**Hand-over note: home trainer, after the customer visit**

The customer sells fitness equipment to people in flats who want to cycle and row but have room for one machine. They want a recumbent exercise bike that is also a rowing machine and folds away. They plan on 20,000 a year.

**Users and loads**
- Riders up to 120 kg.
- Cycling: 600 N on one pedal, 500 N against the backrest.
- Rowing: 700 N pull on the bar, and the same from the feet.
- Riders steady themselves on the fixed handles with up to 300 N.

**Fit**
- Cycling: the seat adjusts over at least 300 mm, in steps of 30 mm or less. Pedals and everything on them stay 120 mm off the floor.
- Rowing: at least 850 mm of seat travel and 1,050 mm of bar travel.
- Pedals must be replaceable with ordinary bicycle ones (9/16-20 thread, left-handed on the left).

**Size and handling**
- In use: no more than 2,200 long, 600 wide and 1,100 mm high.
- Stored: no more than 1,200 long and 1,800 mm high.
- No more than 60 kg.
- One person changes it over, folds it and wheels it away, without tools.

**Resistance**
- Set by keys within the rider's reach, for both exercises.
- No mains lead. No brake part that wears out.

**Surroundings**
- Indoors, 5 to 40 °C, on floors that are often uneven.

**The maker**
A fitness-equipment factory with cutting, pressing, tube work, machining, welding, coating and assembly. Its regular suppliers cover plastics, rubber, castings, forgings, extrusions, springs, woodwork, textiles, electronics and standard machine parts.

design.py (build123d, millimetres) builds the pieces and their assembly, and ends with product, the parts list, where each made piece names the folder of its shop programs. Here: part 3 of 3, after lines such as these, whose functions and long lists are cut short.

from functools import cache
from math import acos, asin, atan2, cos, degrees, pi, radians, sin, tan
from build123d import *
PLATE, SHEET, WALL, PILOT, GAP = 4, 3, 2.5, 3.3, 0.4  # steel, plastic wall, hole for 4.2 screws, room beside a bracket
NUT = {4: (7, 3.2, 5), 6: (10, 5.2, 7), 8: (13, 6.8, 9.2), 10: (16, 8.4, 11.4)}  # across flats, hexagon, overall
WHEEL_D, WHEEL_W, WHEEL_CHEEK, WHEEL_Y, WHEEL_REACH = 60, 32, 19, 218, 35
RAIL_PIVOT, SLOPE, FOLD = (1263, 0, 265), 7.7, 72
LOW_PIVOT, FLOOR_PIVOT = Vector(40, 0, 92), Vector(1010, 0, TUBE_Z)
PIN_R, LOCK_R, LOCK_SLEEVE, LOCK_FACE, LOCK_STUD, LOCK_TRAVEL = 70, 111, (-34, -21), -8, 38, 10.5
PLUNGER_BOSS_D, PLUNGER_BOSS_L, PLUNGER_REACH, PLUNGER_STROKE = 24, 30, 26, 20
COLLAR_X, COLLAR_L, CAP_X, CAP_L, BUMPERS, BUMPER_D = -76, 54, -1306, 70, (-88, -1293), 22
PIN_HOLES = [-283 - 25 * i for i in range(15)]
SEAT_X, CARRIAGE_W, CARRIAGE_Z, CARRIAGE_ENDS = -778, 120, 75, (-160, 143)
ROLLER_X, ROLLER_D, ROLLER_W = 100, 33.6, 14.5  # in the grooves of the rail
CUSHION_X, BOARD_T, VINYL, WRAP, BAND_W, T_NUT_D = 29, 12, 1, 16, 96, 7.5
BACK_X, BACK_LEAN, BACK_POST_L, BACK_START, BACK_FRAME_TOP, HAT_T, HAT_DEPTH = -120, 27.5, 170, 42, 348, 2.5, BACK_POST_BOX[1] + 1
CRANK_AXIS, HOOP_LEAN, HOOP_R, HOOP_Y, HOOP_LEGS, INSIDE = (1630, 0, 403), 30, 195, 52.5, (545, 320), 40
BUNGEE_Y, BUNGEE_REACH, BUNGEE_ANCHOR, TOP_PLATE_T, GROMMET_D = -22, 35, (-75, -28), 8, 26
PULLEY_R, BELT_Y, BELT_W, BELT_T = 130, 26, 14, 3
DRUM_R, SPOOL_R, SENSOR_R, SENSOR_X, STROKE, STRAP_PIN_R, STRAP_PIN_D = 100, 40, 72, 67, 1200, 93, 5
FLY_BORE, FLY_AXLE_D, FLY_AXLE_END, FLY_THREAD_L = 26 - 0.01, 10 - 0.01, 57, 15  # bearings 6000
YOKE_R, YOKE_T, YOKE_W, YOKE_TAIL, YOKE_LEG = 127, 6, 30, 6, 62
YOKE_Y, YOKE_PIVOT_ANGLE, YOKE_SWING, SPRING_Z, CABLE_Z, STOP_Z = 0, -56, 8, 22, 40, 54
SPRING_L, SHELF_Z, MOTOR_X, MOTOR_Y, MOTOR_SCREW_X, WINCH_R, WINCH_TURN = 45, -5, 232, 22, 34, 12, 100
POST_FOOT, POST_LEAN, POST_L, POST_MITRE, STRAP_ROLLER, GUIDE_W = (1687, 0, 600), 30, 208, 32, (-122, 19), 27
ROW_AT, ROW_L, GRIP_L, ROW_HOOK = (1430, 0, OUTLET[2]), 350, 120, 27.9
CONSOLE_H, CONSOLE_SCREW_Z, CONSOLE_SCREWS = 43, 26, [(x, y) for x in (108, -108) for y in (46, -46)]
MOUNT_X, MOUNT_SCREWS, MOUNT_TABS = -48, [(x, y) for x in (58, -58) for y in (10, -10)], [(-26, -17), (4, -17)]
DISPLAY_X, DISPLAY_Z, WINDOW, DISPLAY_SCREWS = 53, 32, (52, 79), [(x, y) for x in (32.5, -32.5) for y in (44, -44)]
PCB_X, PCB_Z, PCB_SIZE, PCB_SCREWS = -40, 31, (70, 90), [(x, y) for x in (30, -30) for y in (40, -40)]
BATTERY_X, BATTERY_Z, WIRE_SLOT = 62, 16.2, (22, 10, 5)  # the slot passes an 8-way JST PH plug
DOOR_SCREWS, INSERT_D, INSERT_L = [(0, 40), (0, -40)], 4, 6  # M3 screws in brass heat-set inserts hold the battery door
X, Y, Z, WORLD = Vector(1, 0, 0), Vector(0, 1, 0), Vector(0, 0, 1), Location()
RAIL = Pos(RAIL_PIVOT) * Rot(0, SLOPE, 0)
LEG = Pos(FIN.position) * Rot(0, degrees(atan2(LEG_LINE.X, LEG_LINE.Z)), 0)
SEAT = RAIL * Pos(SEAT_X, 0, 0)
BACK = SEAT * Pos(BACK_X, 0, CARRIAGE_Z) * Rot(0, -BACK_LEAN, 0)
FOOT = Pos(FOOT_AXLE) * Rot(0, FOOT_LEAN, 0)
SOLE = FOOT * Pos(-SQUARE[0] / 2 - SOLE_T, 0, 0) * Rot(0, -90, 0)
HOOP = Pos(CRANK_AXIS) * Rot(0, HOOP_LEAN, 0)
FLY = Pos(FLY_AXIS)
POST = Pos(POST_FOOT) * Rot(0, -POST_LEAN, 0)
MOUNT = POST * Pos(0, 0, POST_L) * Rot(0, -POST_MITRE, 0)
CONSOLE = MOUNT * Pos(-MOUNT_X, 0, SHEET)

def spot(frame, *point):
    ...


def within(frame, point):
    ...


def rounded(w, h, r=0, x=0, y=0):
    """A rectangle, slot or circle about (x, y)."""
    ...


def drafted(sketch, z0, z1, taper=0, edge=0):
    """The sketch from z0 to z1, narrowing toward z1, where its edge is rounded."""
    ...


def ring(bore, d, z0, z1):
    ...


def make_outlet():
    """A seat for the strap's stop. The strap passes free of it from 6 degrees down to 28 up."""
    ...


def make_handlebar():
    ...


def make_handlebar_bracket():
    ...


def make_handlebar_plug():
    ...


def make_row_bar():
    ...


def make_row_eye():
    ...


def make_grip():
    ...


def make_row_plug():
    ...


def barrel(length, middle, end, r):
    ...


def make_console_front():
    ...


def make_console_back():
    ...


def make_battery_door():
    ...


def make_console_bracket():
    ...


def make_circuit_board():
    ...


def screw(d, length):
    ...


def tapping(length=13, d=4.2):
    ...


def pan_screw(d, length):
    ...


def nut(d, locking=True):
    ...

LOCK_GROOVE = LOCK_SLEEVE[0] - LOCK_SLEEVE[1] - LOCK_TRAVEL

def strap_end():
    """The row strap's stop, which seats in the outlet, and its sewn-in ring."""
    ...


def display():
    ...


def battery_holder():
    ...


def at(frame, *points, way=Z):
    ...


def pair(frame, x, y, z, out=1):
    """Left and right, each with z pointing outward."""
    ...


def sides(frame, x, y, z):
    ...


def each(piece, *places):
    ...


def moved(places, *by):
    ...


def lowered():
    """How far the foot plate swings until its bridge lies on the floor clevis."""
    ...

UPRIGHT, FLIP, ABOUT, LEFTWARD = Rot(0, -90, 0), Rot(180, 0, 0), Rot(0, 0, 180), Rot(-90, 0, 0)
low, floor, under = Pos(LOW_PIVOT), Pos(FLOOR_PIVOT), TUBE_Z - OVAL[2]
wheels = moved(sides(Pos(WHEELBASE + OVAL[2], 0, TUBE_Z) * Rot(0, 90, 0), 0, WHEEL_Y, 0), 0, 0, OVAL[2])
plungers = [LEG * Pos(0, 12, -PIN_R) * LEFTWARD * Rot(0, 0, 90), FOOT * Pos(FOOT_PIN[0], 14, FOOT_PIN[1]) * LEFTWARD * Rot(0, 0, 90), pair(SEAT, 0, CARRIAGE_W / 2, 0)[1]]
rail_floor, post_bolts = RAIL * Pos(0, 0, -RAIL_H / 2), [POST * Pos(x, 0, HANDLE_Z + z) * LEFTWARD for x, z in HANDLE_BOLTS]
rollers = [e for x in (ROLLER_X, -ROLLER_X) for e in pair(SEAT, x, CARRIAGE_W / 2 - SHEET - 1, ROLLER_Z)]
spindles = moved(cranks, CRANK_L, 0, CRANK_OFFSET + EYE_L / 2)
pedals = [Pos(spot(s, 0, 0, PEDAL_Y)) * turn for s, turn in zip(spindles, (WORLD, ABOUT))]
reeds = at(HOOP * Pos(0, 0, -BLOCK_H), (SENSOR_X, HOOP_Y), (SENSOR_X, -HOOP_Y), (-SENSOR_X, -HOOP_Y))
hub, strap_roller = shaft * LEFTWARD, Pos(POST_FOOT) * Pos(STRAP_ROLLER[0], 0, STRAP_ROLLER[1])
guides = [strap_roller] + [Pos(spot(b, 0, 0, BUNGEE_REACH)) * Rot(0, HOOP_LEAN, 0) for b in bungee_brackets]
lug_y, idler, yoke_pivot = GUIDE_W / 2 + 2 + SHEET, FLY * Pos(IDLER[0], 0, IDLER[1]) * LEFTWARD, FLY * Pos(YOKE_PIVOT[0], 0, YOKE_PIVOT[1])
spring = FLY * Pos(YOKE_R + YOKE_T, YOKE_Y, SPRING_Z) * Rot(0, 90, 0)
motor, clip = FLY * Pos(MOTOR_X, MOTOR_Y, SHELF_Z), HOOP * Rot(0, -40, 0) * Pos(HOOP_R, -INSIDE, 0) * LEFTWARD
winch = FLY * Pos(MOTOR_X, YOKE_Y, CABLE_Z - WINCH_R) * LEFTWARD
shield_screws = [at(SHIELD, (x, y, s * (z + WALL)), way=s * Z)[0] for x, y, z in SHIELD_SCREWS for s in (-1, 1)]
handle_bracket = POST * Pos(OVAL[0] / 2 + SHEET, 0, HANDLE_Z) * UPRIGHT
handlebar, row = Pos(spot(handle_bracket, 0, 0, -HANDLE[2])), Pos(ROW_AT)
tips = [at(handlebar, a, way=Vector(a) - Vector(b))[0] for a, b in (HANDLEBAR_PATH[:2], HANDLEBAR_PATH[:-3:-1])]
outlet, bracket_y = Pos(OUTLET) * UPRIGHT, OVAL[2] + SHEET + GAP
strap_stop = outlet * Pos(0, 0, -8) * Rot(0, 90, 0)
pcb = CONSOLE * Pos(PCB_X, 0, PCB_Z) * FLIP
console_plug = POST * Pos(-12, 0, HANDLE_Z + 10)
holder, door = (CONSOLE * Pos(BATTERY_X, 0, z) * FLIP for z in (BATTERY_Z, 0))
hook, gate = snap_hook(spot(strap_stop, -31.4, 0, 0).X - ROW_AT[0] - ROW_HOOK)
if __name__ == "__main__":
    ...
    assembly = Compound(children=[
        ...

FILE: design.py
        outlet * make_outlet(),  # Outlet
        strap_stop * strap_end(),  # Strap end
        row * Pos(ROW_HOOK, 0, 0) * hook,  # Snap hook
        row * Pos(ROW_HOOK, 0, 0) * gate,  # Hook gate
        row * make_row_bar(),  # Row bar
        row * make_row_eye(),  # Row eye
        *each(make_grip(), sides(row, 0, (ROW_L - GRIP_L) / 2, 0)),  # Grip
        *each(make_row_plug(), pair(row, 0, ROW_L / 2, 0)),  # Row plug
        handlebar * make_handlebar(),  # Handlebar
        handle_bracket * make_handlebar_bracket(),  # Handlebar bracket
        *each(make_handlebar_plug(), tips),  # Handlebar plug
        *each(screw(8, 60), moved(post_bolts, 0, 0, bracket_y)),  # Handlebar bolt
        *each(nut(8), [b * FLIP * Pos(0, 0, bracket_y) for b in post_bolts]),  # Handlebar nut
        console_plug * drafted(rounded(7, 20, 1), 0, 16),  # Console plug
        MOUNT * Pos(0, 0, SHEET) * FLIP * make_console_bracket(),  # Console bracket
        *each(tapping(), *[pair(MOUNT, x, bracket_y, z) for x, z in MOUNT_TABS]),  # Bracket screw
        *each(tapping(), at(MOUNT, *MOUNT_SCREWS, way=-Z)),  # Mount screw
        CONSOLE * make_console_back(),  # Console back
        CONSOLE * make_console_front(),  # Console front
        *each(tapping(), at(CONSOLE * Pos(0, 0, CONSOLE_SCREW_Z), *CONSOLE_SCREWS, way=-Z)),  # Console screw
        CONSOLE * drafted(barrel(222, 138, 96, 10) - rounded(*WINDOW, 1, DISPLAY_X), CONSOLE_H, CONSOLE_H + 0.6),  # Keypad
        CONSOLE * Pos(DISPLAY_X, 0, DISPLAY_Z) * display(),  # Display
        pcb * make_circuit_board(),  # Circuit board
        *each(tapping(9.5, 2.9), at(CONSOLE * Pos(DISPLAY_X, 0, DISPLAY_Z - 1.6), *DISPLAY_SCREWS, way=-Z), at(pcb * Pos(0, 0, 1.6), *PCB_SCREWS)),  # Board screw
        holder * battery_holder(),  # Battery holder
        *each(ring(0, 14.3, 0, 49.1) + ring(0, 5.1, 49.1, 50.3), [holder * Pos(15 * (k - 1.5), 0, 8.65) * Rot(90 + 180 * k, 0, 0) * Pos(0, 0, -25.15) for k in range(4)]),  # Cell
        door * make_battery_door(),  # Battery door
        *each(ring(3, INSERT_D, -INSERT_L, 0), at(door, *DOOR_SCREWS)),  # Door insert
        *each(pan_screw(3, 8), at(door * Pos(0, 0, WALL), *DOOR_SCREWS)),  # Door screw
    ])

    def copies(text):
        """Hoop:2 is both hoops, Bushing:3-4 the third and fourth."""
        names = []
        for name, _, span in (item.strip().partition(":") for item in text.split(",")):
            first, _, last = span.rpartition("-")
            names += [f"{name}-{k}" for k in range(int(first or 1), int(last or 1) + 1)]
        return names

    def join(how, text):
        """A > B joins each copy of A to the one B, or to its share of them."""
        pairs = [[copies(side) for side in item.split(">")] for item in text.split(";")]
        return [[a, b[k * len(b) // len(many)], how] for many, b in pairs for k, a in enumerate(many)]

    def way(frame, *axis):
        return spot(frame, *axis) - frame.position

    def put(text, source, travel=60, **more):
        return {"put": copies(text), "from": source, "travel": travel, **more}

    def steer(text, *moves):
        return {"put": copies(text), "path": list(moves)}

    def apart(name, first, places, travel=60):
        """Copies that each come in along their own z."""
        return [put(f"{name}:{first + k}-{first + k}", way(place, *Z), travel) for k, place in enumerate(places)]

    def two(name, first=1, travel=60, *partners):
        """A left and a right copy, each from its side."""
        return [put(", ".join(f"{n}:{first + k}-{first + k}" for n in (name, *partners)), side, travel) for k, side in enumerate((Y, -Y))]

    def group(name, moves, *steps):
        return [{"group": name, "steps": list(steps)}, {"put": ["@" + name], "path": moves}]

    def made(material, finish, names, **more):
        return {n: {"folder": n.lower().replace(" ", "_"), "material": material, "finish": finish, **more} for n in names.split(", ")}

    def bought(what, names, **more):
        return {n: {"bought": what, **more} for n in names.split(", ")}

    def thread(d, pitch, z0, z1, male=False):
        return {"male": male, "d": d, "pitch": pitch, "from": [0, 0, z0], "to": [0, 0, z1]}

    def joint(name, kind, on, frame, axis, span=None, **more):
        return {"name": name, "type": kind, "on": on, "moves": name, "at": frame.position, "axis": axis, **({"range": span} if span else {}), **more}

    def weld_nut(d, pitch, names, kind="weld nut"):
        return bought(f"steel {kind} M{d}", names, finish=PAINT, material=STEEL, threads=[thread(d, pitch, 0, NUT[d][1])])

    def cable(d, finish, *through):
        return {"d": d, "finish": finish, "through": [[body, spot(frame, *point), way(frame, *heading)] for body, frame, point, heading in through]}

    STEEL, PAINT, ZINC, GREY, DARK = "mild steel S235", "#b9bdc2 paint", "zinc steel", "#dcdee0 plastic", "#45484d plastic"
    up, ahead, hoop_up, hoop_ahead, post_up, face = way(RAIL, *Z), way(RAIL, *X), way(HOOP, *Z), way(HOOP, *X), way(POST, *Z), way(CONSOLE, *Z)
    back_up, back_ahead, sole_up, leg_up, leg_ahead = way(BACK, *Z), way(BACK, *X), way(SOLE, *Z), way(LEG, *Z), way(LEG, *X)
    seat_travel = [BUMPERS[k] - SEAT_X + s * (ROLLER_X + (ROLLER_D + BUMPER_D) / 2) for k, s in ((1, 1), (0, -1))]
    zinc, black = {"finish": ZINC, "material": "steel"}, {"finish": DARK}
    unscrewed, rear_hole = LOCK_TRAVEL / 1.5 * 360, PIN_HOLES[-1] - SEAT_X

    product = {
        "name": "Folding recumbent exercise bike and rower",
        "yearly": 20000,
        "pieces": {
            **made(STEEL, PAINT, "Base tube, Middle stabiliser, Floor clevis, Saddle, Foot post, Foot hinge, Side plate, Hoop, Left hoop, Cross member, Block frame, Block tab, Tie plate, Rail stub, Rail boss, "
                   "Latch strut, Motor bracket, Top plate, Roller lug, Post, Stabiliser, Stabiliser sleeve, Wheel bracket, Floor tube, Long boss, Lug, "
                   "Left leg, Right leg, Top boss, Pin sleeve, Lock plate, Plunger boss, Pivot bracket, Rail plate, Fin, Stop pin, Lock sleeve, Seat handle, Back post, "
                   "Cover tab, Back frame, Foot tube, Foot cross tube, Sole plate, Row bar, Row eye, Handlebar, Handlebar bracket, Console bracket, Block sleeve, Post sleeve, Bungee bracket"),
            **made("structural steel S355", PAINT, "Carriage, Carriage rib"),
            **made(STEEL, ZINC, "Roller spacer, Yoke, Yoke tube"),
            **made("steel C45", ZINC, "Axle, Rail axle, Foot axle"),
            **made("steel C45", ZINC, "Flywheel axle", threads=[thread(10, 1.5, s * FLY_AXLE_END, s * (FLY_AXLE_END - FLY_THREAD_L), True) for s in (1, -1)]),
            **made("steel C45", "blackened steel", "Pulley hub, Drum hub"),
            **made("alloy steel 42CrMo4", ZINC, "Crank shaft"),
            **made("steel C45", PAINT, "Left crank, Right crank"),
            **made("bolt steel 23MnB4", ZINC, "Left spindle, Right spindle"),
            **made("spring steel", "blackened steel", "Yoke spring"),
            **made("cast iron", "cast iron", "Flywheel"),
            **made("aluminium 6063-T6", "aluminium", "Rail, Eddy ring"),
            **made("ABS", GREY, "Disc, Top cover, Outlet, Rail collar, Seat cover, Console front, Console back, Battery door"),
            **made("PP", DARK, "Wheel, Storage clip, Rail cap, Pedal"),
            **made("PP", GREY, "Left shield, Right shield"),
            **made("PP", "#8d9196 plastic", "Foot plate"),
            **made("PA6", DARK, "Bushing, Thin bushing"),
            **made("PA6-GF30", DARK, "Pulley, Drum"),
            **made("acetal (POM)", DARK, "Seat roller, Guide roller"),
            **made("TPE", DARK, "Pedal strap"),
            **made("rubber EPDM", "#45484d rubber", "Stabiliser cap, Back post cap, Foot tube cap, Crank cap, Row plug, Handlebar plug"),
            **made("foam", "#45484d rubber", "Seat foam, Back foam, Grip"),
            **made("plywood", "#6d7176 paint", "Seat board, Back board"),
            **made("fabric", "#6d7176 plastic", "Seat vinyl, Back vinyl"),
            **made("FR4", "green plastic", "Circuit board"),
            **bought("ISO7380 M10x100", "Stabiliser screw, Cross bolt"),
            **bought("ISO7380 M10x50", "Wheel bolt, Guide bolt"),
            **bought("ISO7380 M10x25", "Roller bolt"),
            **bought("ISO7380 M10x25 with thread lock", "Idler screw"),
            **bought("ISO7380 M8x60", "Handlebar bolt"),
            **bought("ISO7380 M8x45", "Block screw"),
            **bought("ISO7380 M8x20 with thread lock", "Rail screw, Crank screw"),
            **bought("ISO7380 M8x16 with thread lock", "Axle screw"),
            **bought("ISO7380 M6x45 with thread lock", "Yoke stop screw"),
            **bought("ISO7380 M6x16 with thread lock", "Cushion screw, Strap screw, Bumper screw, Hanger screw"),
            **bought("ISO7380 M6x12 with thread lock", "Motor screw"),
            **bought("ISO7380 M6x14", "Spring seat screw"),
            **bought("TAPPING 4.2x25", "Cover screw"),
            **bought("TAPPING 4.2x13", "Clip screw, Reed screw, Bracket screw, Mount screw, Console screw"),
            **bought("ISO7045 M3x8", "Door screw"),
            **bought("INSERT M3x6", "Door insert"),
            **bought("TAPPING 4.2x9.5", "Trim screw, Shield screw"),
            **bought("ISO7380 M4x10 with nylon patch", "Seat cover screw, Low shield screw"),
            **bought("ISO4026 M5x5 with thread lock", "Set screw"),
            **bought("TAPPING 2.9x9.5", "Board screw"),
            **bought("ISO7040 M10", "Wheel nut, Cross nut, Flywheel nut, Guide nut, Roller nut"),
            **bought("ISO7040 M8", "Block nut, Handlebar nut"),
            **bought("ISO7040 M6", "Spring seat nut"),
            **bought("ISO7089 M10", "Flywheel washer, Guide washer"),
            **bought("ISO7089 M6", "Strap washer"),
            **bought("DIN6799 12", "Pedal clip"),
            **bought("DIN6799 7", "Knob clip"),
            **bought("BEARING 6000", "Roller inner ring, Roller outer ring"),
            **bought("BEARING 6000", "Guide inner ring, Guide outer ring"),
            **bought("BEARING 6000", "Flywheel inner ring, Flywheel outer ring"),
            **bought("MAGNET 10x3", "Sensor magnet"),
            **bought("CELL AA", "Cell"),
            **weld_nut(10, 1.5, "Saddle nut, Knob nut"),
            **weld_nut(8, 1.25, "Foot nut", "flanged weld nut"),
            **weld_nut(8, 1.25, "Rail nut"),
            **weld_nut(6, 1, "Strap nut, Motor nut, Yoke stop nut"),
            **weld_nut(4, 0.7, "Cover nut"),
            **bought("small-head rivet nut M6", "Rivet nut", **zinc, threads=[thread(6, 1, -12, -4)]),

            **bought("pronged T-nut M6", "T-nut", **zinc, threads=[thread(6, 1, 3, BOARD_T + 1.2)]),
            **bought("washer 8.4 x 20 x 2", "Axle washer", **zinc),
            **bought("thick washer DIN 7349 8.4 x 21 x 4", "Crank washer", **zinc),
            **bought("snap-in nylon grommet for a 26 hole in 8 plate", "Grommet", **black, material="PA6"),

            **bought("ribbed plug for tube 16 x 2", "Sleeve plug", **black, material="LDPE"),
            **bought("self-adhesive cable clip 8", "Cable clip", **black, material="PA6"),
            **bought("flanged nylon spacer, bore 4.4, 7 across", "Cover spacer", **black, material="PA6"),
            **bought("shim ring DIN 988 10 x 16 x 1", "Roller washer", **zinc),
            **bought("spring pin ISO 8752 5 x 26", "Strap pin", finish="blackened steel", material="spring steel"),
            **bought("countersunk blind rivet ISO 15978 4.8 x 12", "Plate rivet", finish="aluminium", material="aluminium"),
            **bought("flanged self-lubricating polymer bush 14 x 16 x 12", "Pedal bush", **black, material="acetal (POM)"),
            **bought("8-way wire-to-wire plug and socket, JST PH, with 150 of lead", "Console plug", finish=GREY, material="PA6"),
            **bought("wrapped PTFE-lined bush 20 x 23 x 15", "Hub bush", finish="steel", material="steel"),
            **bought("levelling foot 50, M8 x 25", "Levelling foot", **black, grams=30, threads=[thread(8, 1.25, 10, 35, True)]),
            **bought("screw-on rubber buffer 22 x 10", "Bumper", finish="black rubber", material="rubber"),
            **bought("lobed knob 60 with grooved steel stud M10 x 38", "Lock knob", **black, grams=70, threads=[thread(10, 1.5, LOCK_GROOVE - 1, -LOCK_STUD, True)]),
            **bought("sprung indexing plunger M16 x 1.5, pin 10, T-handle, rest position, with thread lock", "Storage plunger, Foot plunger, Seat plunger", **zinc, threads=[thread(16, 1.5, 0, PLUNGER_BOSS_L, True)]),
            **bought("sprung indexing plunger M16 x 1.5, pin 10, T-handle, rest position, with thread lock", "Storage pin, Foot pin, Seat pin", **black, material="steel", grams=70),
            **bought("rower foot strap, 50 webbing, with D-ring and buckle", "Foot strap", **black, material="fabric"),
            **bought("rower foot strap, 50 webbing, with D-ring and buckle", "Strap ring, Strap buckle", **zinc),
            **bought("polyester pull strap 20 x 2500 with sewn loop, end stop and wire-gate snap hook", "Strap end", **black, grams=35),
            **bought("polyester pull strap 20 x 2500 with sewn loop, end stop and wire-gate snap hook", "Snap hook", **zinc),
            **bought("polyester pull strap 20 x 2500 with sewn loop, end stop and wire-gate snap hook", "Hook gate", finish=ZINC, material="spring steel", flexible=True),
            **bought("one-way ball bearing CSK30, 30 x 62 x 16, 138 Nm", "Freewheel inner ring, Freewheel outer ring", finish="steel", material="steel"),
            **bought("one-way ball bearing CSK30, 30 x 62 x 16, 138 Nm", "Clutch inner ring, Clutch outer ring", finish="steel", material="steel"),
            **bought("pillow block ball bearing KP004, bore 20", "Pillow block", **zinc),
            **bought("pillow block ball bearing KP004, bore 20", "Pillow block ring", **zinc, threads=[{"male": False, "d": 5, "pitch": 0.8, "from": [10, 0, 12], "to": [14, 0, 12]}]),
            **bought("belt idler 30 x 18 on ball bearings, M10 hub", "Idler hub", **zinc, threads=[thread(10, 1.5, BELT_Y - 9, INSIDE)]),
            **bought("belt idler 30 x 18 on ball bearings, M10 hub", "Idler roller", **zinc),
            **bought("ribbed belt 6 PJ 1054", "Belt", finish="black rubber", material="rubber"),
            **bought("neodymium arc magnet 30 x 22 x 5", "Brake magnet", finish="nickel", grams=24),
            **bought("worm gear motor 6 V 1.5 W with potentiometer, limit stops and cable winch", "Motor, Motor winch", **black, material="PA6"),
            **bought("reed switch 10 W in a slotted screw-on case, with leads", "Reed switch", **black, grams=5),
            **bought("LCD module 128 x 64, 3.3 V, I2C", "Display", finish="#9aa79a plastic", grams=45),
            **bought("self-adhesive membrane keypad, 3 keys", "Keypad", finish=GREY, grams=15),
            **bought("battery holder 4 x AA with spring contacts and leads", "Battery holder", **black, grams=15),
        },
        "bodies": {
            "frame": [],
            "rail": copies("Rail, Pivot bracket, Rail plate:2, Plate rivet:2, Rail nut:8, Fin, Stop pin, Lock sleeve, Rail screw:8, Rail collar, Rail cap, Trim screw:4, Rivet nut:4, Bumper:4, Bumper screw:4, "
                           "Rail axle, Axle washer:7-8, Axle screw:7-8"),
            "support": copies("Left leg, Right leg, Top boss:2, Long boss:2-2, Pin sleeve, Sleeve plug, Lock plate, Knob nut, Plunger boss, Storage plunger, Bushing:5-8, Thin bushing:2, Axle:3-3, Axle washer:5-6, Axle screw:5-6"),
            "rear frame": copies("Floor tube, Long boss, Lug:2, Saddle:2-2, Saddle nut:3-4, Stabiliser:2-2, Stabiliser sleeve:3-4, Stabiliser screw:3-4, Stabiliser cap:5-6, Foot nut:3, Levelling foot:3, "
                                 "Storage clip, Clip screw:2, Rivet nut:5-6, Hanger screw:2, Bushing:3-4, Axle:2-2, Axle washer:3-4, Axle screw:3-4"),
            "lock knob": copies("Lock knob, Knob clip"),
            "storage pin": copies("Storage pin"),
            "seat": copies("Carriage, Carriage rib:2, Seat handle:2, Back post, Back post cap, Cover tab, Cover nut:3-3, Seat cover, Seat cover screw, Plunger boss:3-3, Seat plunger, Roller inner ring:4, Roller washer:4, Roller bolt:4, Roller nut:4, "
                           "Seat board, Seat foam, Seat vinyl, T-nut:4, Cushion screw:4"),
            **{f"roller {k}": copies(f"Seat roller:{k}-{k}, Roller outer ring:{k}-{k}") for k in (1, 2, 3, 4)},
            "seat pin": copies("Seat pin"),
            "backrest": copies("Back frame, Back board, Back foam, Back vinyl, T-nut:5-8, Cushion screw:5-8"),
            "foot plate": copies("Foot tube:2, Foot cross tube, Foot tube cap:2, Sole plate:2, Strap nut:4, Foot plate, Foot strap:2, Strap ring:2, Strap buckle:2, Strap washer:4, Strap screw:4, Plunger boss:2-2, Foot plunger, "
                                 "Foot axle, Axle washer:9-10, Axle screw:9-10"),
            "foot pin": copies("Foot pin"),
            "crank": copies("Crank shaft, Freewheel inner ring, Pillow block ring:2, Set screw:2, Left crank, Right crank, Crank washer:2, Crank screw:2, Crank cap:2, Left spindle, Right spindle, Pedal clip:2"),
            "pulley": copies("Pulley, Pulley hub, Freewheel outer ring, Hub bush, Clutch inner ring, Sensor magnet:2"),
            "left pedal": copies("Pedal, Pedal bush:2, Pedal strap"),
            "right pedal": copies("Pedal:2-2, Pedal bush:3-4, Pedal strap:2-2"),
            "drum": copies("Drum, Drum hub, Clutch outer ring, Strap pin, Sensor magnet:3-5"),
            "flywheel": copies("Flywheel, Eddy ring, Flywheel outer ring:2"),
            "idler": copies("Idler roller"),
            "yoke": copies("Yoke, Yoke tube, Brake magnet:3, Spring seat screw, Spring seat nut"),
            "winch": copies("Motor winch"),
            "strap roller": copies("Guide roller, Guide outer ring:2"),
            **{f"bungee roller {k - 1}": copies(f"Guide roller:{k}-{k}, Guide outer ring:{2 * k - 1}-{2 * k}") for k in (2, 3, 4)},
            "row bar": copies("Row bar, Row eye, Grip:2, Row plug:2, Snap hook, Hook gate, Strap end"),
            "left wheel": copies("Wheel"),
            "right wheel": copies("Wheel:2-2"),
        },
        "joins": [
            # MIG fillet and flare welds, dressed flush on the sleeves; the nuts are projection welded
            *join("weld", "Middle stabiliser:2, Floor clevis, Saddle, Foot post, Side plate:2, Left hoop, Hoop, Bungee bracket, Foot nut:4-4 > Base tube; Foot nut:5-6 > Middle stabiliser:2; Saddle nut:4 > Saddle:2; Foot hinge > Foot post; Cross member > Hoop; Block tab:2 > Block frame; "
                  "Left hoop, Hoop, Rail stub, Latch strut, Bungee bracket:3-3 > Tie plate; Rail boss > Rail stub; Left hoop, Hoop > Motor bracket; "
                  "Left hoop, Hoop, Roller lug:2, Post, Bungee bracket:2-2 > Top plate; Block sleeve:5-8 > Left hoop; "
                  "Stabiliser sleeve:2, Wheel bracket:2, Foot nut:7-8 > Stabiliser; Stabiliser sleeve:3-4, Foot nut:2 > Stabiliser:2-2; Saddle:2-2, Long boss, Foot nut:3-3 > Floor tube; Lug:2 > Saddle:2-2; "
                  "Long boss:2-2, Top boss, Lock plate, Plunger boss > Left leg; Long boss:2-2, Top boss:2-2, Lock plate, Pin sleeve > Right leg; Rail plate, Stop pin, Lock sleeve > Fin; "
                  "Carriage rib:2, Seat handle:2, Back post, Cover tab, Plunger boss:3-3 > Carriage; Foot tube:2, Plunger boss:2-2 > Foot cross tube; Sole plate:2 > Foot tube:2; "
                  "Yoke tube > Yoke; Row eye > Row bar; Handlebar bracket > Handlebar; Block sleeve:4 > Block frame, Cross member; Post sleeve:2 > Post; Rail nut:8 > Pivot bracket, Rail plate:2-2; "
                  "Knob nut > Lock plate; Strap nut:4 > Sole plate:2; Motor nut:2 > Motor bracket; Yoke stop nut > Side plate:2-2; Cover nut:3 > Side plate:2, Cover tab"),
            *join("press", "Stabiliser cap:2 > Middle stabiliser:2; Stabiliser cap:3-6 > Stabiliser:2; Back post cap > Back post; Foot tube cap:2 > Foot tube:2; "
                  "Crank cap:2 > Left crank, Right crank; Grip:2, Row plug:2 > Row bar; Handlebar plug:2 > Handlebar; Bushing:2 > Rail boss; Bushing:3-6 > Long boss:2; Bushing:7-8 > Top boss:2; "
                  "Roller outer ring:4 > Seat roller:4; Guide outer ring:8 > Guide roller:4; Pedal bush:4 > Pedal:2; Strap pin > Drum; "
                  "Freewheel inner ring, Left crank, Right crank > Crank shaft; Freewheel outer ring, Hub bush, Clutch inner ring > Pulley hub; Clutch outer ring > Drum hub; Eddy ring, Flywheel outer ring:2 > Flywheel"),
            *join("press", "T-nut:8 > Seat board, Back board; Sleeve plug > Pin sleeve"),  # held by prongs and ribs, which are left off
            *join("press", "Door insert:2 > Console back"),  # set hot and flush; their knurls are left off
            *join("overmould", "Pulley > Pulley hub; Drum > Drum hub"),
            *join("glue", "Seat vinyl > Seat board; Back vinyl > Back board"),  # stapled as well
            *join("glue", "Seat foam > Seat board; Back foam > Back board; Sensor magnet:2 > Pulley; Sensor magnet:3-5 > Drum; Brake magnet:3 > Yoke; Outlet > Top cover; Cable clip > Hoop; "
                  "Keypad > Console front; Battery holder > Console back"),
            *join("snap", "Disc:2 > Left shield, Right shield; Pedal strap:2 > Pedal:2; Grommet > Top plate"),
            *join("crimp", "Hook gate > Snap hook; Rivet nut:4, Plate rivet:2 > Rail; Plate rivet:2 > Rail plate:2-2; Rivet nut:5-6 > Floor tube"),
            *join("linked", "Row eye > Snap hook"),
        ],
        "joints": [
            joint("rail", "hinge", "frame", RAIL, Y, [0, FOLD], after={"seat": rear_hole, "lock knob": unscrewed, "storage pin": PLUNGER_STROKE}, holds_by=["Storage pin-1", "Fin-1"]),
            joint("support", "hinge", "rail", LEG, Y),
            joint("rear frame", "hinge", "frame", floor, Y),
            # The knob leaves its nut after six turns, and its clip keeps it in the sleeve
            joint("lock knob", "screw", "support", LEG * Pos(0, 0, -LOCK_R), -leg_ahead, [0, unscrewed], pitch=1.5, comes_out=True),
            joint("storage pin", "slide", "support", plungers[0], Y, [0, PLUNGER_STROKE]),
            joint("seat", "slide", "rail", SEAT, ahead, seat_travel, holds_by="hand", posed=True),  # the rider's legs hold it for rowing, the seat pin for cycling
            *[joint(f"roller {k + 1}", "hinge", "seat", place, Y) for k, place in enumerate(rollers)],
            joint("seat pin", "slide", "seat", plungers[2], Y, [0, PLUNGER_STROKE], after={"seat": PIN_HOLES[8] - SEAT_X}),
            joint("backrest", "slide", "seat", BACK, back_up, [0, BACK_POST_L + 15], comes_out=True),
            joint("foot plate", "hinge", "frame", FOOT, -Y, [0, lowered()], after={"foot pin": PLUNGER_STROKE}, holds_by=["Foot pin-1", "Latch strut-1"]),
            joint("foot pin", "slide", "foot plate", plungers[1], Y, [0, PLUNGER_STROKE]),
            joint("crank", "hinge", "frame", HOOP, Y),
            # The feet hold the pedals level; left alone they hang strap down
            joint("left pedal", "hinge", "crank", pedals[0], Y, holds_by="hand"),
            joint("right pedal", "hinge", "crank", pedals[1], Y, holds_by="hand"),
            # Crank and drum each drive the pulley forward, 1 to 1, through a one-way bearing; it runs on when they stop or turn back
            joint("pulley", "hinge", "frame", HOOP, Y),
            joint("flywheel", "hinge", "frame", FLY, Y),
            joint("idler", "hinge", "frame", idler, Y),
            # The bar is free on its strap, and the rider's reach ends the stroke; here it runs straight
            joint("row bar", "slide", "frame", row, -X, [0, STROKE], after={"seat": seat_travel[0]}, holds_by="hand", comes_out=True),
            joint("drum", "hinge", "frame", HOOP, Y),
            joint("strap roller", "hinge", "frame", strap_roller, Y),
            *[joint(f"bungee roller {k}", "hinge", "frame", guides[k], Y) for k in (1, 2, 3)],
            joint("winch", "hinge", "frame", winch, Y, [0, WINCH_TURN], holds_by=["Motor-1", "Motor winch-1"]),
            joint("yoke", "hinge", "frame", yoke_pivot, Y, [0, YOKE_SWING]),
            *[joint(f"{side} wheel", "hinge", "frame", place * Pos(0, 0, WHEEL_REACH), Y) for side, place in zip(("left", "right"), wheels)],
        ],
        "loops": [{"between": ["support", "rear frame"], "at": LOW_PIVOT, "axis": Y}],
        "stops": [{"joint": name, "at": value, "between": copies(text)} for name, value, text in (
            ("rail", 0, "Fin, Lock plate"), ("lock knob", unscrewed, "Knob clip, Lock sleeve"), ("rail", FOLD, "Stop pin, Left leg"), ("seat", seat_travel[0], "Seat roller:3-3, Bumper:3-3"), ("seat", seat_travel[1], "Seat roller, Bumper"),
            ("foot plate", 0, "Foot cross tube, Latch strut"), ("foot plate", lowered(), "Foot plate, Floor clevis"), ("backrest", 0, "Back frame, Carriage"),
            ("row bar", 0, "Strap end, Outlet"), ("yoke", 0, "Yoke, Yoke stop screw"))],
        "couples": [
            {"follows": "flywheel", "drive": "pulley", "between": copies("Flywheel, Pulley"), "belt": "Belt-1"},
            # The strap only pulls, and the bungee winds it back
            {"follows": "drum", "drive": "row bar", "ratio": degrees(1 / DRUM_R), "cable": True},
            {"follows": "yoke", "drive": "winch", "ratio": YOKE_SWING / WINCH_TURN, "cable": True},
        ],
        "springs": [{"copy": "Yoke spring-1", "from": ["yoke", spring.position], "to": ["frame", spot(spring, 0, 0, SPRING_L)]}],
        "cables": [
            # Row strap: flat webbing, 3.5 turns on the drum, of which 1.6 are left after a full stroke; drawn round and unwound
            cable(4, DARK, ("drum", HOOP, (-DRUM_R - 2, 0, 0), Z), ("frame", strap_roller, (18, 0, 0), Z), ("frame", strap_roller, (0, 0, 18), -X),
                  ("frame", outlet, (0, 0, -14), Z), ("row bar", strap_stop, (-1, 0, 0), -X)),
            # Bungee: 1900 long, stretched by a quarter at rest and by half at full stroke. It is knotted in the spool and above the top plate; the knots are left off
            cable(6, "black rubber", ("drum", HOOP, (-SPOOL_R - 3, BUNGEE_Y, 0), -Z),
                  *[("frame", g, point, heading) for g, s in zip(guides[1:], (-1, 1, -1)) for point, heading in (((19, 0, 0), s * Z), ((0, 0, 19 * s), -X), ((-19, 0, 0), -s * Z))],
                  ("frame", HOOP, (-116, BUNGEE_ANCHOR[1], 135), Z), ("frame", Pos(POST_FOOT), (*BUNGEE_ANCHOR, -TOP_PLATE_T), Z), ("frame", Pos(POST_FOOT), (*BUNGEE_ANCHOR, 3), Z)),
            # Brake cable: it winds on the winch, and its nipple lies behind the yoke; wrap and nipple are left off
            cable(1.5, "steel", ("winch", FLY, (MOTOR_X, YOKE_Y, CABLE_Z), -X), ("yoke", FLY, (YOKE_R, YOKE_Y, CABLE_Z), -X)),
            # The console's lead, whose plug is tucked into the post, and the main wire from there to the motor and the reed switches
            cable(5, "black rubber", ("frame", pcb, (-25, 0, 6), Z), ("frame", MOUNT, (0, 0, 0), -Z), ("frame", console_plug, (0, 0, 16), -Z)),
            *[cable(3, "black rubber", ("frame", console_plug, (0, 0, 0), -Z), ("frame", Pos(POST_FOOT), (0, 0, 0), -Z),
                    ("frame", clip, (0, 0, 6), Y), ("frame", HOOP, (150, 0, 60), -Z), *[("frame", *p) for p in end])
              for end in [[(motor, (0, 0, 48), -Z)]] + [[(reed, (150 - within(HOOP, reed.position).X, 0, 75), -X), (reed, (20, 0, 70), -X), (reed, (6, 0, 6), -Z)] for reed in reeds]],
            # Leads of the cells, the display and the keypad
            *[cable(d, "black rubber", ("frame", pcb, (25, y, 6), Z), ("frame", CONSOLE, end, into)) for d, y, end, into in (
                (1.2, 24, (BATTERY_X - 26, -1, BATTERY_Z), -Z), (1.2, 26, (BATTERY_X - 26, 1, BATTERY_Z), -Z), (3, -25, (DISPLAY_X - 28, 0, DISPLAY_Z - 1.6), Z), (3, 4, (8, 0, CONSOLE_H), Z))],
        ],
        "order": [
            # Front frame; it is powder coated before the grommet goes in
            put("Base tube", Z), *two("Middle stabiliser"), put("Foot nut:4-6", -Z), put("Floor clevis", -X), put("Saddle", X), put("Saddle nut:2", -X), put("Foot post", Z), put("Foot hinge", Z), put("Bungee bracket", Z),
            *group("left plate", [Y * 60], put("Side plate", Y), put("Cover nut", -Y)), *group("right plate", [-Y * 60], put("Side plate:2-2", Y), put("Cover nut:2-2, Yoke stop nut", Y)),
            put("Left hoop", Y), put("Block sleeve:5-8", Y), *group("tie plate", [-Y * 120], put("Tie plate", Y), put("Bungee bracket:3-3", hoop_ahead)),
            *group("motor bracket", [-Y * 120], put("Motor bracket", Y), put("Motor nut:2", -Z)), *group("top plate", [-Y * 120], put("Top plate", Y), put("Bungee bracket:2-2", -Z)),
            put("Hoop", -Y), *group("right member", [-Y * 60], put("Cross member", Y), put("Block sleeve:3-4", hoop_up)),
            put("Rail stub", -X), put("Rail boss", -X), put("Latch strut", -hoop_ahead), put("Roller lug:2", Z), put("Post", Z), put("Post sleeve:2", Y, 100),
            steer("Grommet", -Z * 60, Y * 150), steer("Cable clip", Y * 10, -hoop_up * 60, Y * 150), *two("Bushing"), *two("Stabiliser cap"), put("Levelling foot:4-6", -Z),
            # Brake
            steer("Idler hub, Idler roller", Z * 250, -X * 400), put("Idler screw", Y), steer("Spring seat screw:2-2", X * 15, Z * 250, X * 300), steer("Spring seat nut:2-2", -X * 12, Z * 250, X * 300),
            *group("yoke", [Z * 230, -X * 500], put("Yoke", X), put("Yoke tube", X), put("Brake magnet:3", -X), put("Spring seat screw", -X), put("Spring seat nut", X)),
            # The ring goes on at 150 C. The side plates stand free above the base tube, and spring apart for the axle's washers
            *group("flywheel", [-X * 50, hoop_up * 200, Y * 18, hoop_up * 70 + hoop_ahead * 40, Y * 200], put("Flywheel", Y), put("Eddy ring", -Y), put("Flywheel inner ring, Flywheel outer ring", Y),
                   put("Flywheel axle", -Y, 120), put("Flywheel inner ring:2-2, Flywheel outer ring:2-2", -Y), *two("Flywheel washer")),
            {"put": ["Belt-1"], "in_place": "wound"}, *two("Flywheel nut"), put("Cross bolt", Y, 120), put("Cross nut", -Y), put("Yoke stop screw", -Y),
            steer("Yoke spring", Z * 200, X * 400), steer("Motor, Motor winch", Z * 150, X * 400), steer("Motor screw:2", Z * 150, X * 400),
            # Shaft, pulley and drum are pressed together on the bench, each ring by its own face. Pulley and drum are moulded on their hubs, and the slack belt is looped over the pulley
            *group("crank shaft", [Y * 250], put("Crank shaft", Y), put("Freewheel inner ring, Freewheel outer ring", -Y, 150),
                   *group("pulley", [-Y * 150], put("Pulley hub", Y), put("Pulley", Y), put("Hub bush", -Y), put("Sensor magnet:2", Y)),
                   *group("drum", [-Y * 150], put("Drum hub", Y), put("Drum", -Y), put("Clutch inner ring, Clutch outer ring", Y), put("Sensor magnet:3-5", -Y))),
            *group("block frame", [Y * 100], put("Block frame", Y), put("Block sleeve:2", hoop_up), put("Block tab:2", Y)), put("Block screw:5-8", Y),
            steer("Block nut:5-6", -Y * 20, hoop_ahead * 100), steer("Block nut:7-8", -Y * 20, -hoop_ahead * 100),
            *two("Pillow block", 1, 80, "Pillow block ring"), steer("Set screw", hoop_ahead * 10, Y * 150), steer("Set screw:2-2", hoop_ahead * 10, -Y * 150),
            steer("Block screw:2", hoop_up * 50, Y * 150), steer("Block screw:3-4", hoop_up * 50, -Y * 150), steer("Block nut:2", -hoop_up * 20, Y * 150), steer("Block nut:3-4", -hoop_up * 20, -Y * 150),
            put("Reed switch", Y, 150), put("Reed switch:2-3", -Y, 150), steer("Reed screw", hoop_up * 20, Y * 150), steer("Reed screw:2-3", hoop_up * 20, -Y * 150),
            *[step for k, path in enumerate(([-X * 100], [Z * 50, Y * 150], [-X * 50, -Y * 150], [hoop_up * 50 + hoop_ahead * 15, Y * 150]), 1) for a, b in [(2 * k - 1, 2 * k)] for step in (
                *group(f"guide {k}", path, put(f"Guide roller:{k}-{k}", Y), put(f"Guide inner ring:{a}-{a}, Guide outer ring:{a}-{a}", Y), put(f"Roller spacer:{k}-{k}", -Y),
                       put(f"Guide inner ring:{b}-{b}, Guide outer ring:{b}-{b}", -Y)), steer(f"Guide washer:{a}-{b}", *path))],
            put("Guide bolt:4", Y, 130), put("Guide nut:4", -Y),
            # Covers and pedals. The strap goes in through the outlet, and is pinned and wound on through the shields' openings
            put("Left shield", Y, 300), put("Right shield", -Y, 300), *apart("Shield screw", 1, shield_screws[:6]), *two("Low shield screw"),
            put("Top cover", post_up, 300), *two("Cover spacer"), *two("Cover screw"), put("Outlet", -X), put("Strap end, Snap hook, Hook gate", -X), put("Strap pin", -Y, 120), *two("Disc"),
            put("Left crank", Y), put("Right crank", -Y), *two("Crank washer"), *two("Crank screw"), *two("Crank cap"), put("Left spindle", Y), put("Right spindle", -Y),
            *[step for k, side in ((1, Y), (2, -Y)) for step in group(f"pedal {k}", [side * 120], put(f"Pedal:{k}-{k}", Z), put(f"Pedal bush:{2 * k - 1}-{2 * k - 1}", -side),
                                                                     steer(f"Pedal bush:{2 * k}-{2 * k}", side * 12, Z * 40))],
            *[put(f"Pedal clip:{k + 1}-{k + 1}", -way(s, *X)) for k, s in enumerate(spindles)], put("Pedal strap:2", Z, 100),
            *group("front stabiliser", [X * 150], put("Stabiliser", Z), put("Stabiliser sleeve:2", X, 100), put("Foot nut:7-8", -Z), put("Wheel bracket:2", way(wheels[0], *Z)), *two("Stabiliser cap", 3), put("Wheel:2", way(wheels[0], *Z)),
                   *two("Wheel bolt"), put("Wheel nut", -Y), put("Wheel nut:2-2", Y), put("Levelling foot:7-8", -Z)),
            put("Stabiliser screw:2", X, 120),
            # Foot plate
            *group("foot frame", [sole_up * 150], put("Foot cross tube", Z), *two("Foot tube"), put("Plunger boss:2-2", -sole_up), put("Sole plate:2", sole_up), put("Strap nut:4", -sole_up), put("Foot tube cap:2", way(FOOT, *Z))),

            put("Foot plunger, Foot pin", Y, 200), put("Foot axle", Y, 250), *two("Axle washer", 9), *two("Axle screw", 9), put("Foot plate", sole_up, 100), *[put(f"Foot strap:{k}-{k}, Strap ring:{k}-{k}, Strap buckle:{k}-{k}", sole_up) for k in (1, 2)],
            steer("Strap washer:4", sole_up * 15, way(FOOT, *Z) * 250), steer("Strap screw:4", sole_up * 19, way(FOOT, *Z) * 250),

            # Rear frame and support
            *group("rear frame", [-X * 100], put("Floor tube", Z), put("Long boss", X), put("Saddle:2-2", -X), put("Saddle nut:3-4", X), put("Lug:2", Z), put("Foot nut:3-3", -Z), *two("Bushing", 3),
                   put("Levelling foot:3-3", -Z), put("Storage clip, Rivet nut:5-6", Z), put("Clip screw:2, Hanger screw:2", Z)),
            put("Axle", Y, 130), *two("Axle washer"), *two("Axle screw"),
            *group("rear stabiliser", [-X * 100], put("Stabiliser:2-2", Z), put("Stabiliser sleeve:3-4", -X, 100), put("Foot nut:2", -Z), put("Levelling foot:2", -Z), *two("Stabiliser cap", 5)),
            put("Stabiliser screw:3-4", -X, 120),
            *group("support", [leg_up * 100], put("Long boss:2-2", Z), put("Left leg", leg_up), put("Lock plate", -Y), put("Knob nut", leg_ahead), put("Right leg", leg_up), put("Top boss:2", leg_up), put("Plunger boss", Y), put("Pin sleeve", -Y), put("Sleeve plug", -Y),
                   *two("Bushing", 5), *two("Bushing", 7), steer("Thin bushing", -Y * 5.5, leg_up * 60), steer("Thin bushing:2-2", Y * 5.5, leg_up * 60)),
            put("Axle:2-2", Y, 130), *two("Axle washer", 3), *two("Axle screw", 3),
            *group("rail bracket", [-leg_ahead * 25, leg_up * 200], put("Fin", Z), put("Rail plate", up), put("Stop pin", Y, 90), put("Lock sleeve", -leg_up)),
            put("Axle:3-3", Y, 130), *two("Axle washer", 5), *two("Axle screw", 5),
            # Rail and seat
            *group("rail", [-ahead * 40, up * 300], put("Rail", Z), put("Rail collar", ahead, 100), *group("pivot", [ahead * 280], put("Pivot bracket", Z), put("Rail nut:4", up)),
                   *group("nut plate", [-ahead * 400], put("Rail plate:2-2", Z), put("Rail nut:5-8", up)), put("Plate rivet:2", -up), put("Rail screw:4", -up), put("Trim screw:2", -up),
                   *two("Rivet nut"), *two("Rivet nut", 3), *two("Bumper"), *two("Bumper screw")),
            put("Rail axle", Y, 250), *two("Axle washer", 7, 200), *two("Axle screw", 7, 200), *[steer(f"Rail screw:{k}-{k}", -up * 22, side * 150) for k, side in zip(range(5, 9), (Y, -Y, Y, -Y))],
            put("Storage plunger, Storage pin", Y, 80), put("Lock knob", -leg_ahead), steer("Knob clip", -leg_up * 35, -leg_ahead * 80),
            *group("seat", [-ahead * 750], put("Carriage", Z), put("Carriage rib:2", -back_up, 120), *two("Seat handle"), put("Back post", up), *group("tab", [-back_ahead * 60], put("Cover tab", Z), put("Cover nut:3-3", back_ahead)),
                   put("Plunger boss:3-3", -Y), put("Back post cap", back_up), put("Seat plunger, Seat pin", -Y, 200),
                   *group("cushion", [up * 60], put("Seat board", Z), put("T-nut:4", up), put("Seat foam", up), put("Seat vinyl", up, 80)), put("Cushion screw:4", -up, 120), put("Roller washer:4", -up),
                   *[step for k, r in enumerate(rollers, 1) for step in (
                       *group(f"roller {k}", [-up * 60], put(f"Seat roller:{k}-{k}", Z), put(f"Roller inner ring:{k}-{k}, Roller outer ring:{k}-{k}", way(r, *Z))), steer(f"Roller bolt:{k}-{k}", way(r, *Z) * -34, -up * 60))],
                   *apart("Roller nut", 1, rollers), put("Seat cover", -back_ahead), put("Seat cover screw", -back_ahead)),
            *two("Bumper", 3), *two("Bumper screw", 3), put("Rail cap", -ahead), put("Trim screw:3-4", -up),
            *group("backrest", [back_up * 200], put("Back board", Z), put("T-nut:5-8", back_ahead), put("Back foam", back_ahead), put("Back vinyl", back_ahead, 80), put("Back frame", -back_ahead),
                   put("Cushion screw:5-8", -back_ahead)),
            # Handles and console
            # The leads are plugged to the board before the console is closed; it is plugged to the main wire as it goes on the post
            put("Console plug", post_up, 100),
            *group("console", [face * 100], put("Console front", Z), put("Keypad", face), put("Display", -face), put("Circuit board", -face), put("Board screw:8", -face),
                   *group("console back", [-face * 60], put("Console back", Z), put("Door insert:2", -face), put("Battery holder", -face)),
                   put("Console screw:4", -face), put("Cell:4", -face), put("Battery door", -face), put("Door screw:2", -face), put("Console bracket", -face), put("Mount screw:4", -face)),
            *two("Bracket screw", 1, 110), *two("Bracket screw", 3, 110),
            *group("handlebar", [way(POST, *X) * 400], put("Handlebar", Z), put("Handlebar bracket", -way(POST, *X)), *apart("Handlebar plug", 1, tips)),
            steer("Handlebar bolt:2", Y * 66, -Z * 25, Y * 300), steer("Handlebar nut:2", -Y * 20, -Z * 25, -Y * 300),
            *group("row bar", [X * 12, Z * 25, -X * 150], put("Row bar", Z), put("Row eye", X), *two("Grip", 1, 150), *two("Row plug")),
        ],
        "show": [
            {"move": {"crank": 720, "pulley": 720, "left pedal": -720, "right pedal": -720, "winch": WINCH_TURN}, "seconds": 2, "steady": True},
            {"move": {"seat": 350, "row bar": 0, "pulley": 900}, "seconds": 0.8},
            {"move": {"seat": -300, "row bar": 1050, "pulley": 900 + degrees(1050 / DRUM_R)}, "seconds": 1.3},
            {"move": {"seat": rear_hole, "row bar": 0, "pulley": 1800, "winch": 0}, "seconds": 1.1},
            {"move": {"seat pin": PLUNGER_STROKE, "lock knob": unscrewed, "storage pin": PLUNGER_STROKE}, "seconds": 0.4},
            {"move": {"rail": FOLD}, "seconds": 1.6},
        ],
        "carries": [{"on": ["Seat board-1"], "newtons": 1335}],
        "seat": "Seat vinyl-1",
        "spec": {"size": [1970, 510, 960], "grams": 54000, "volts": 6, "watts": 1.5, "use": "indoor", "celsius": [5, 40],
                 "loads": [{"on": "Back board-1", "newtons": 600, "way": -back_ahead}, {"on": "Foot plate-1", "newtons": 800, "way": -sole_up}]},
    }
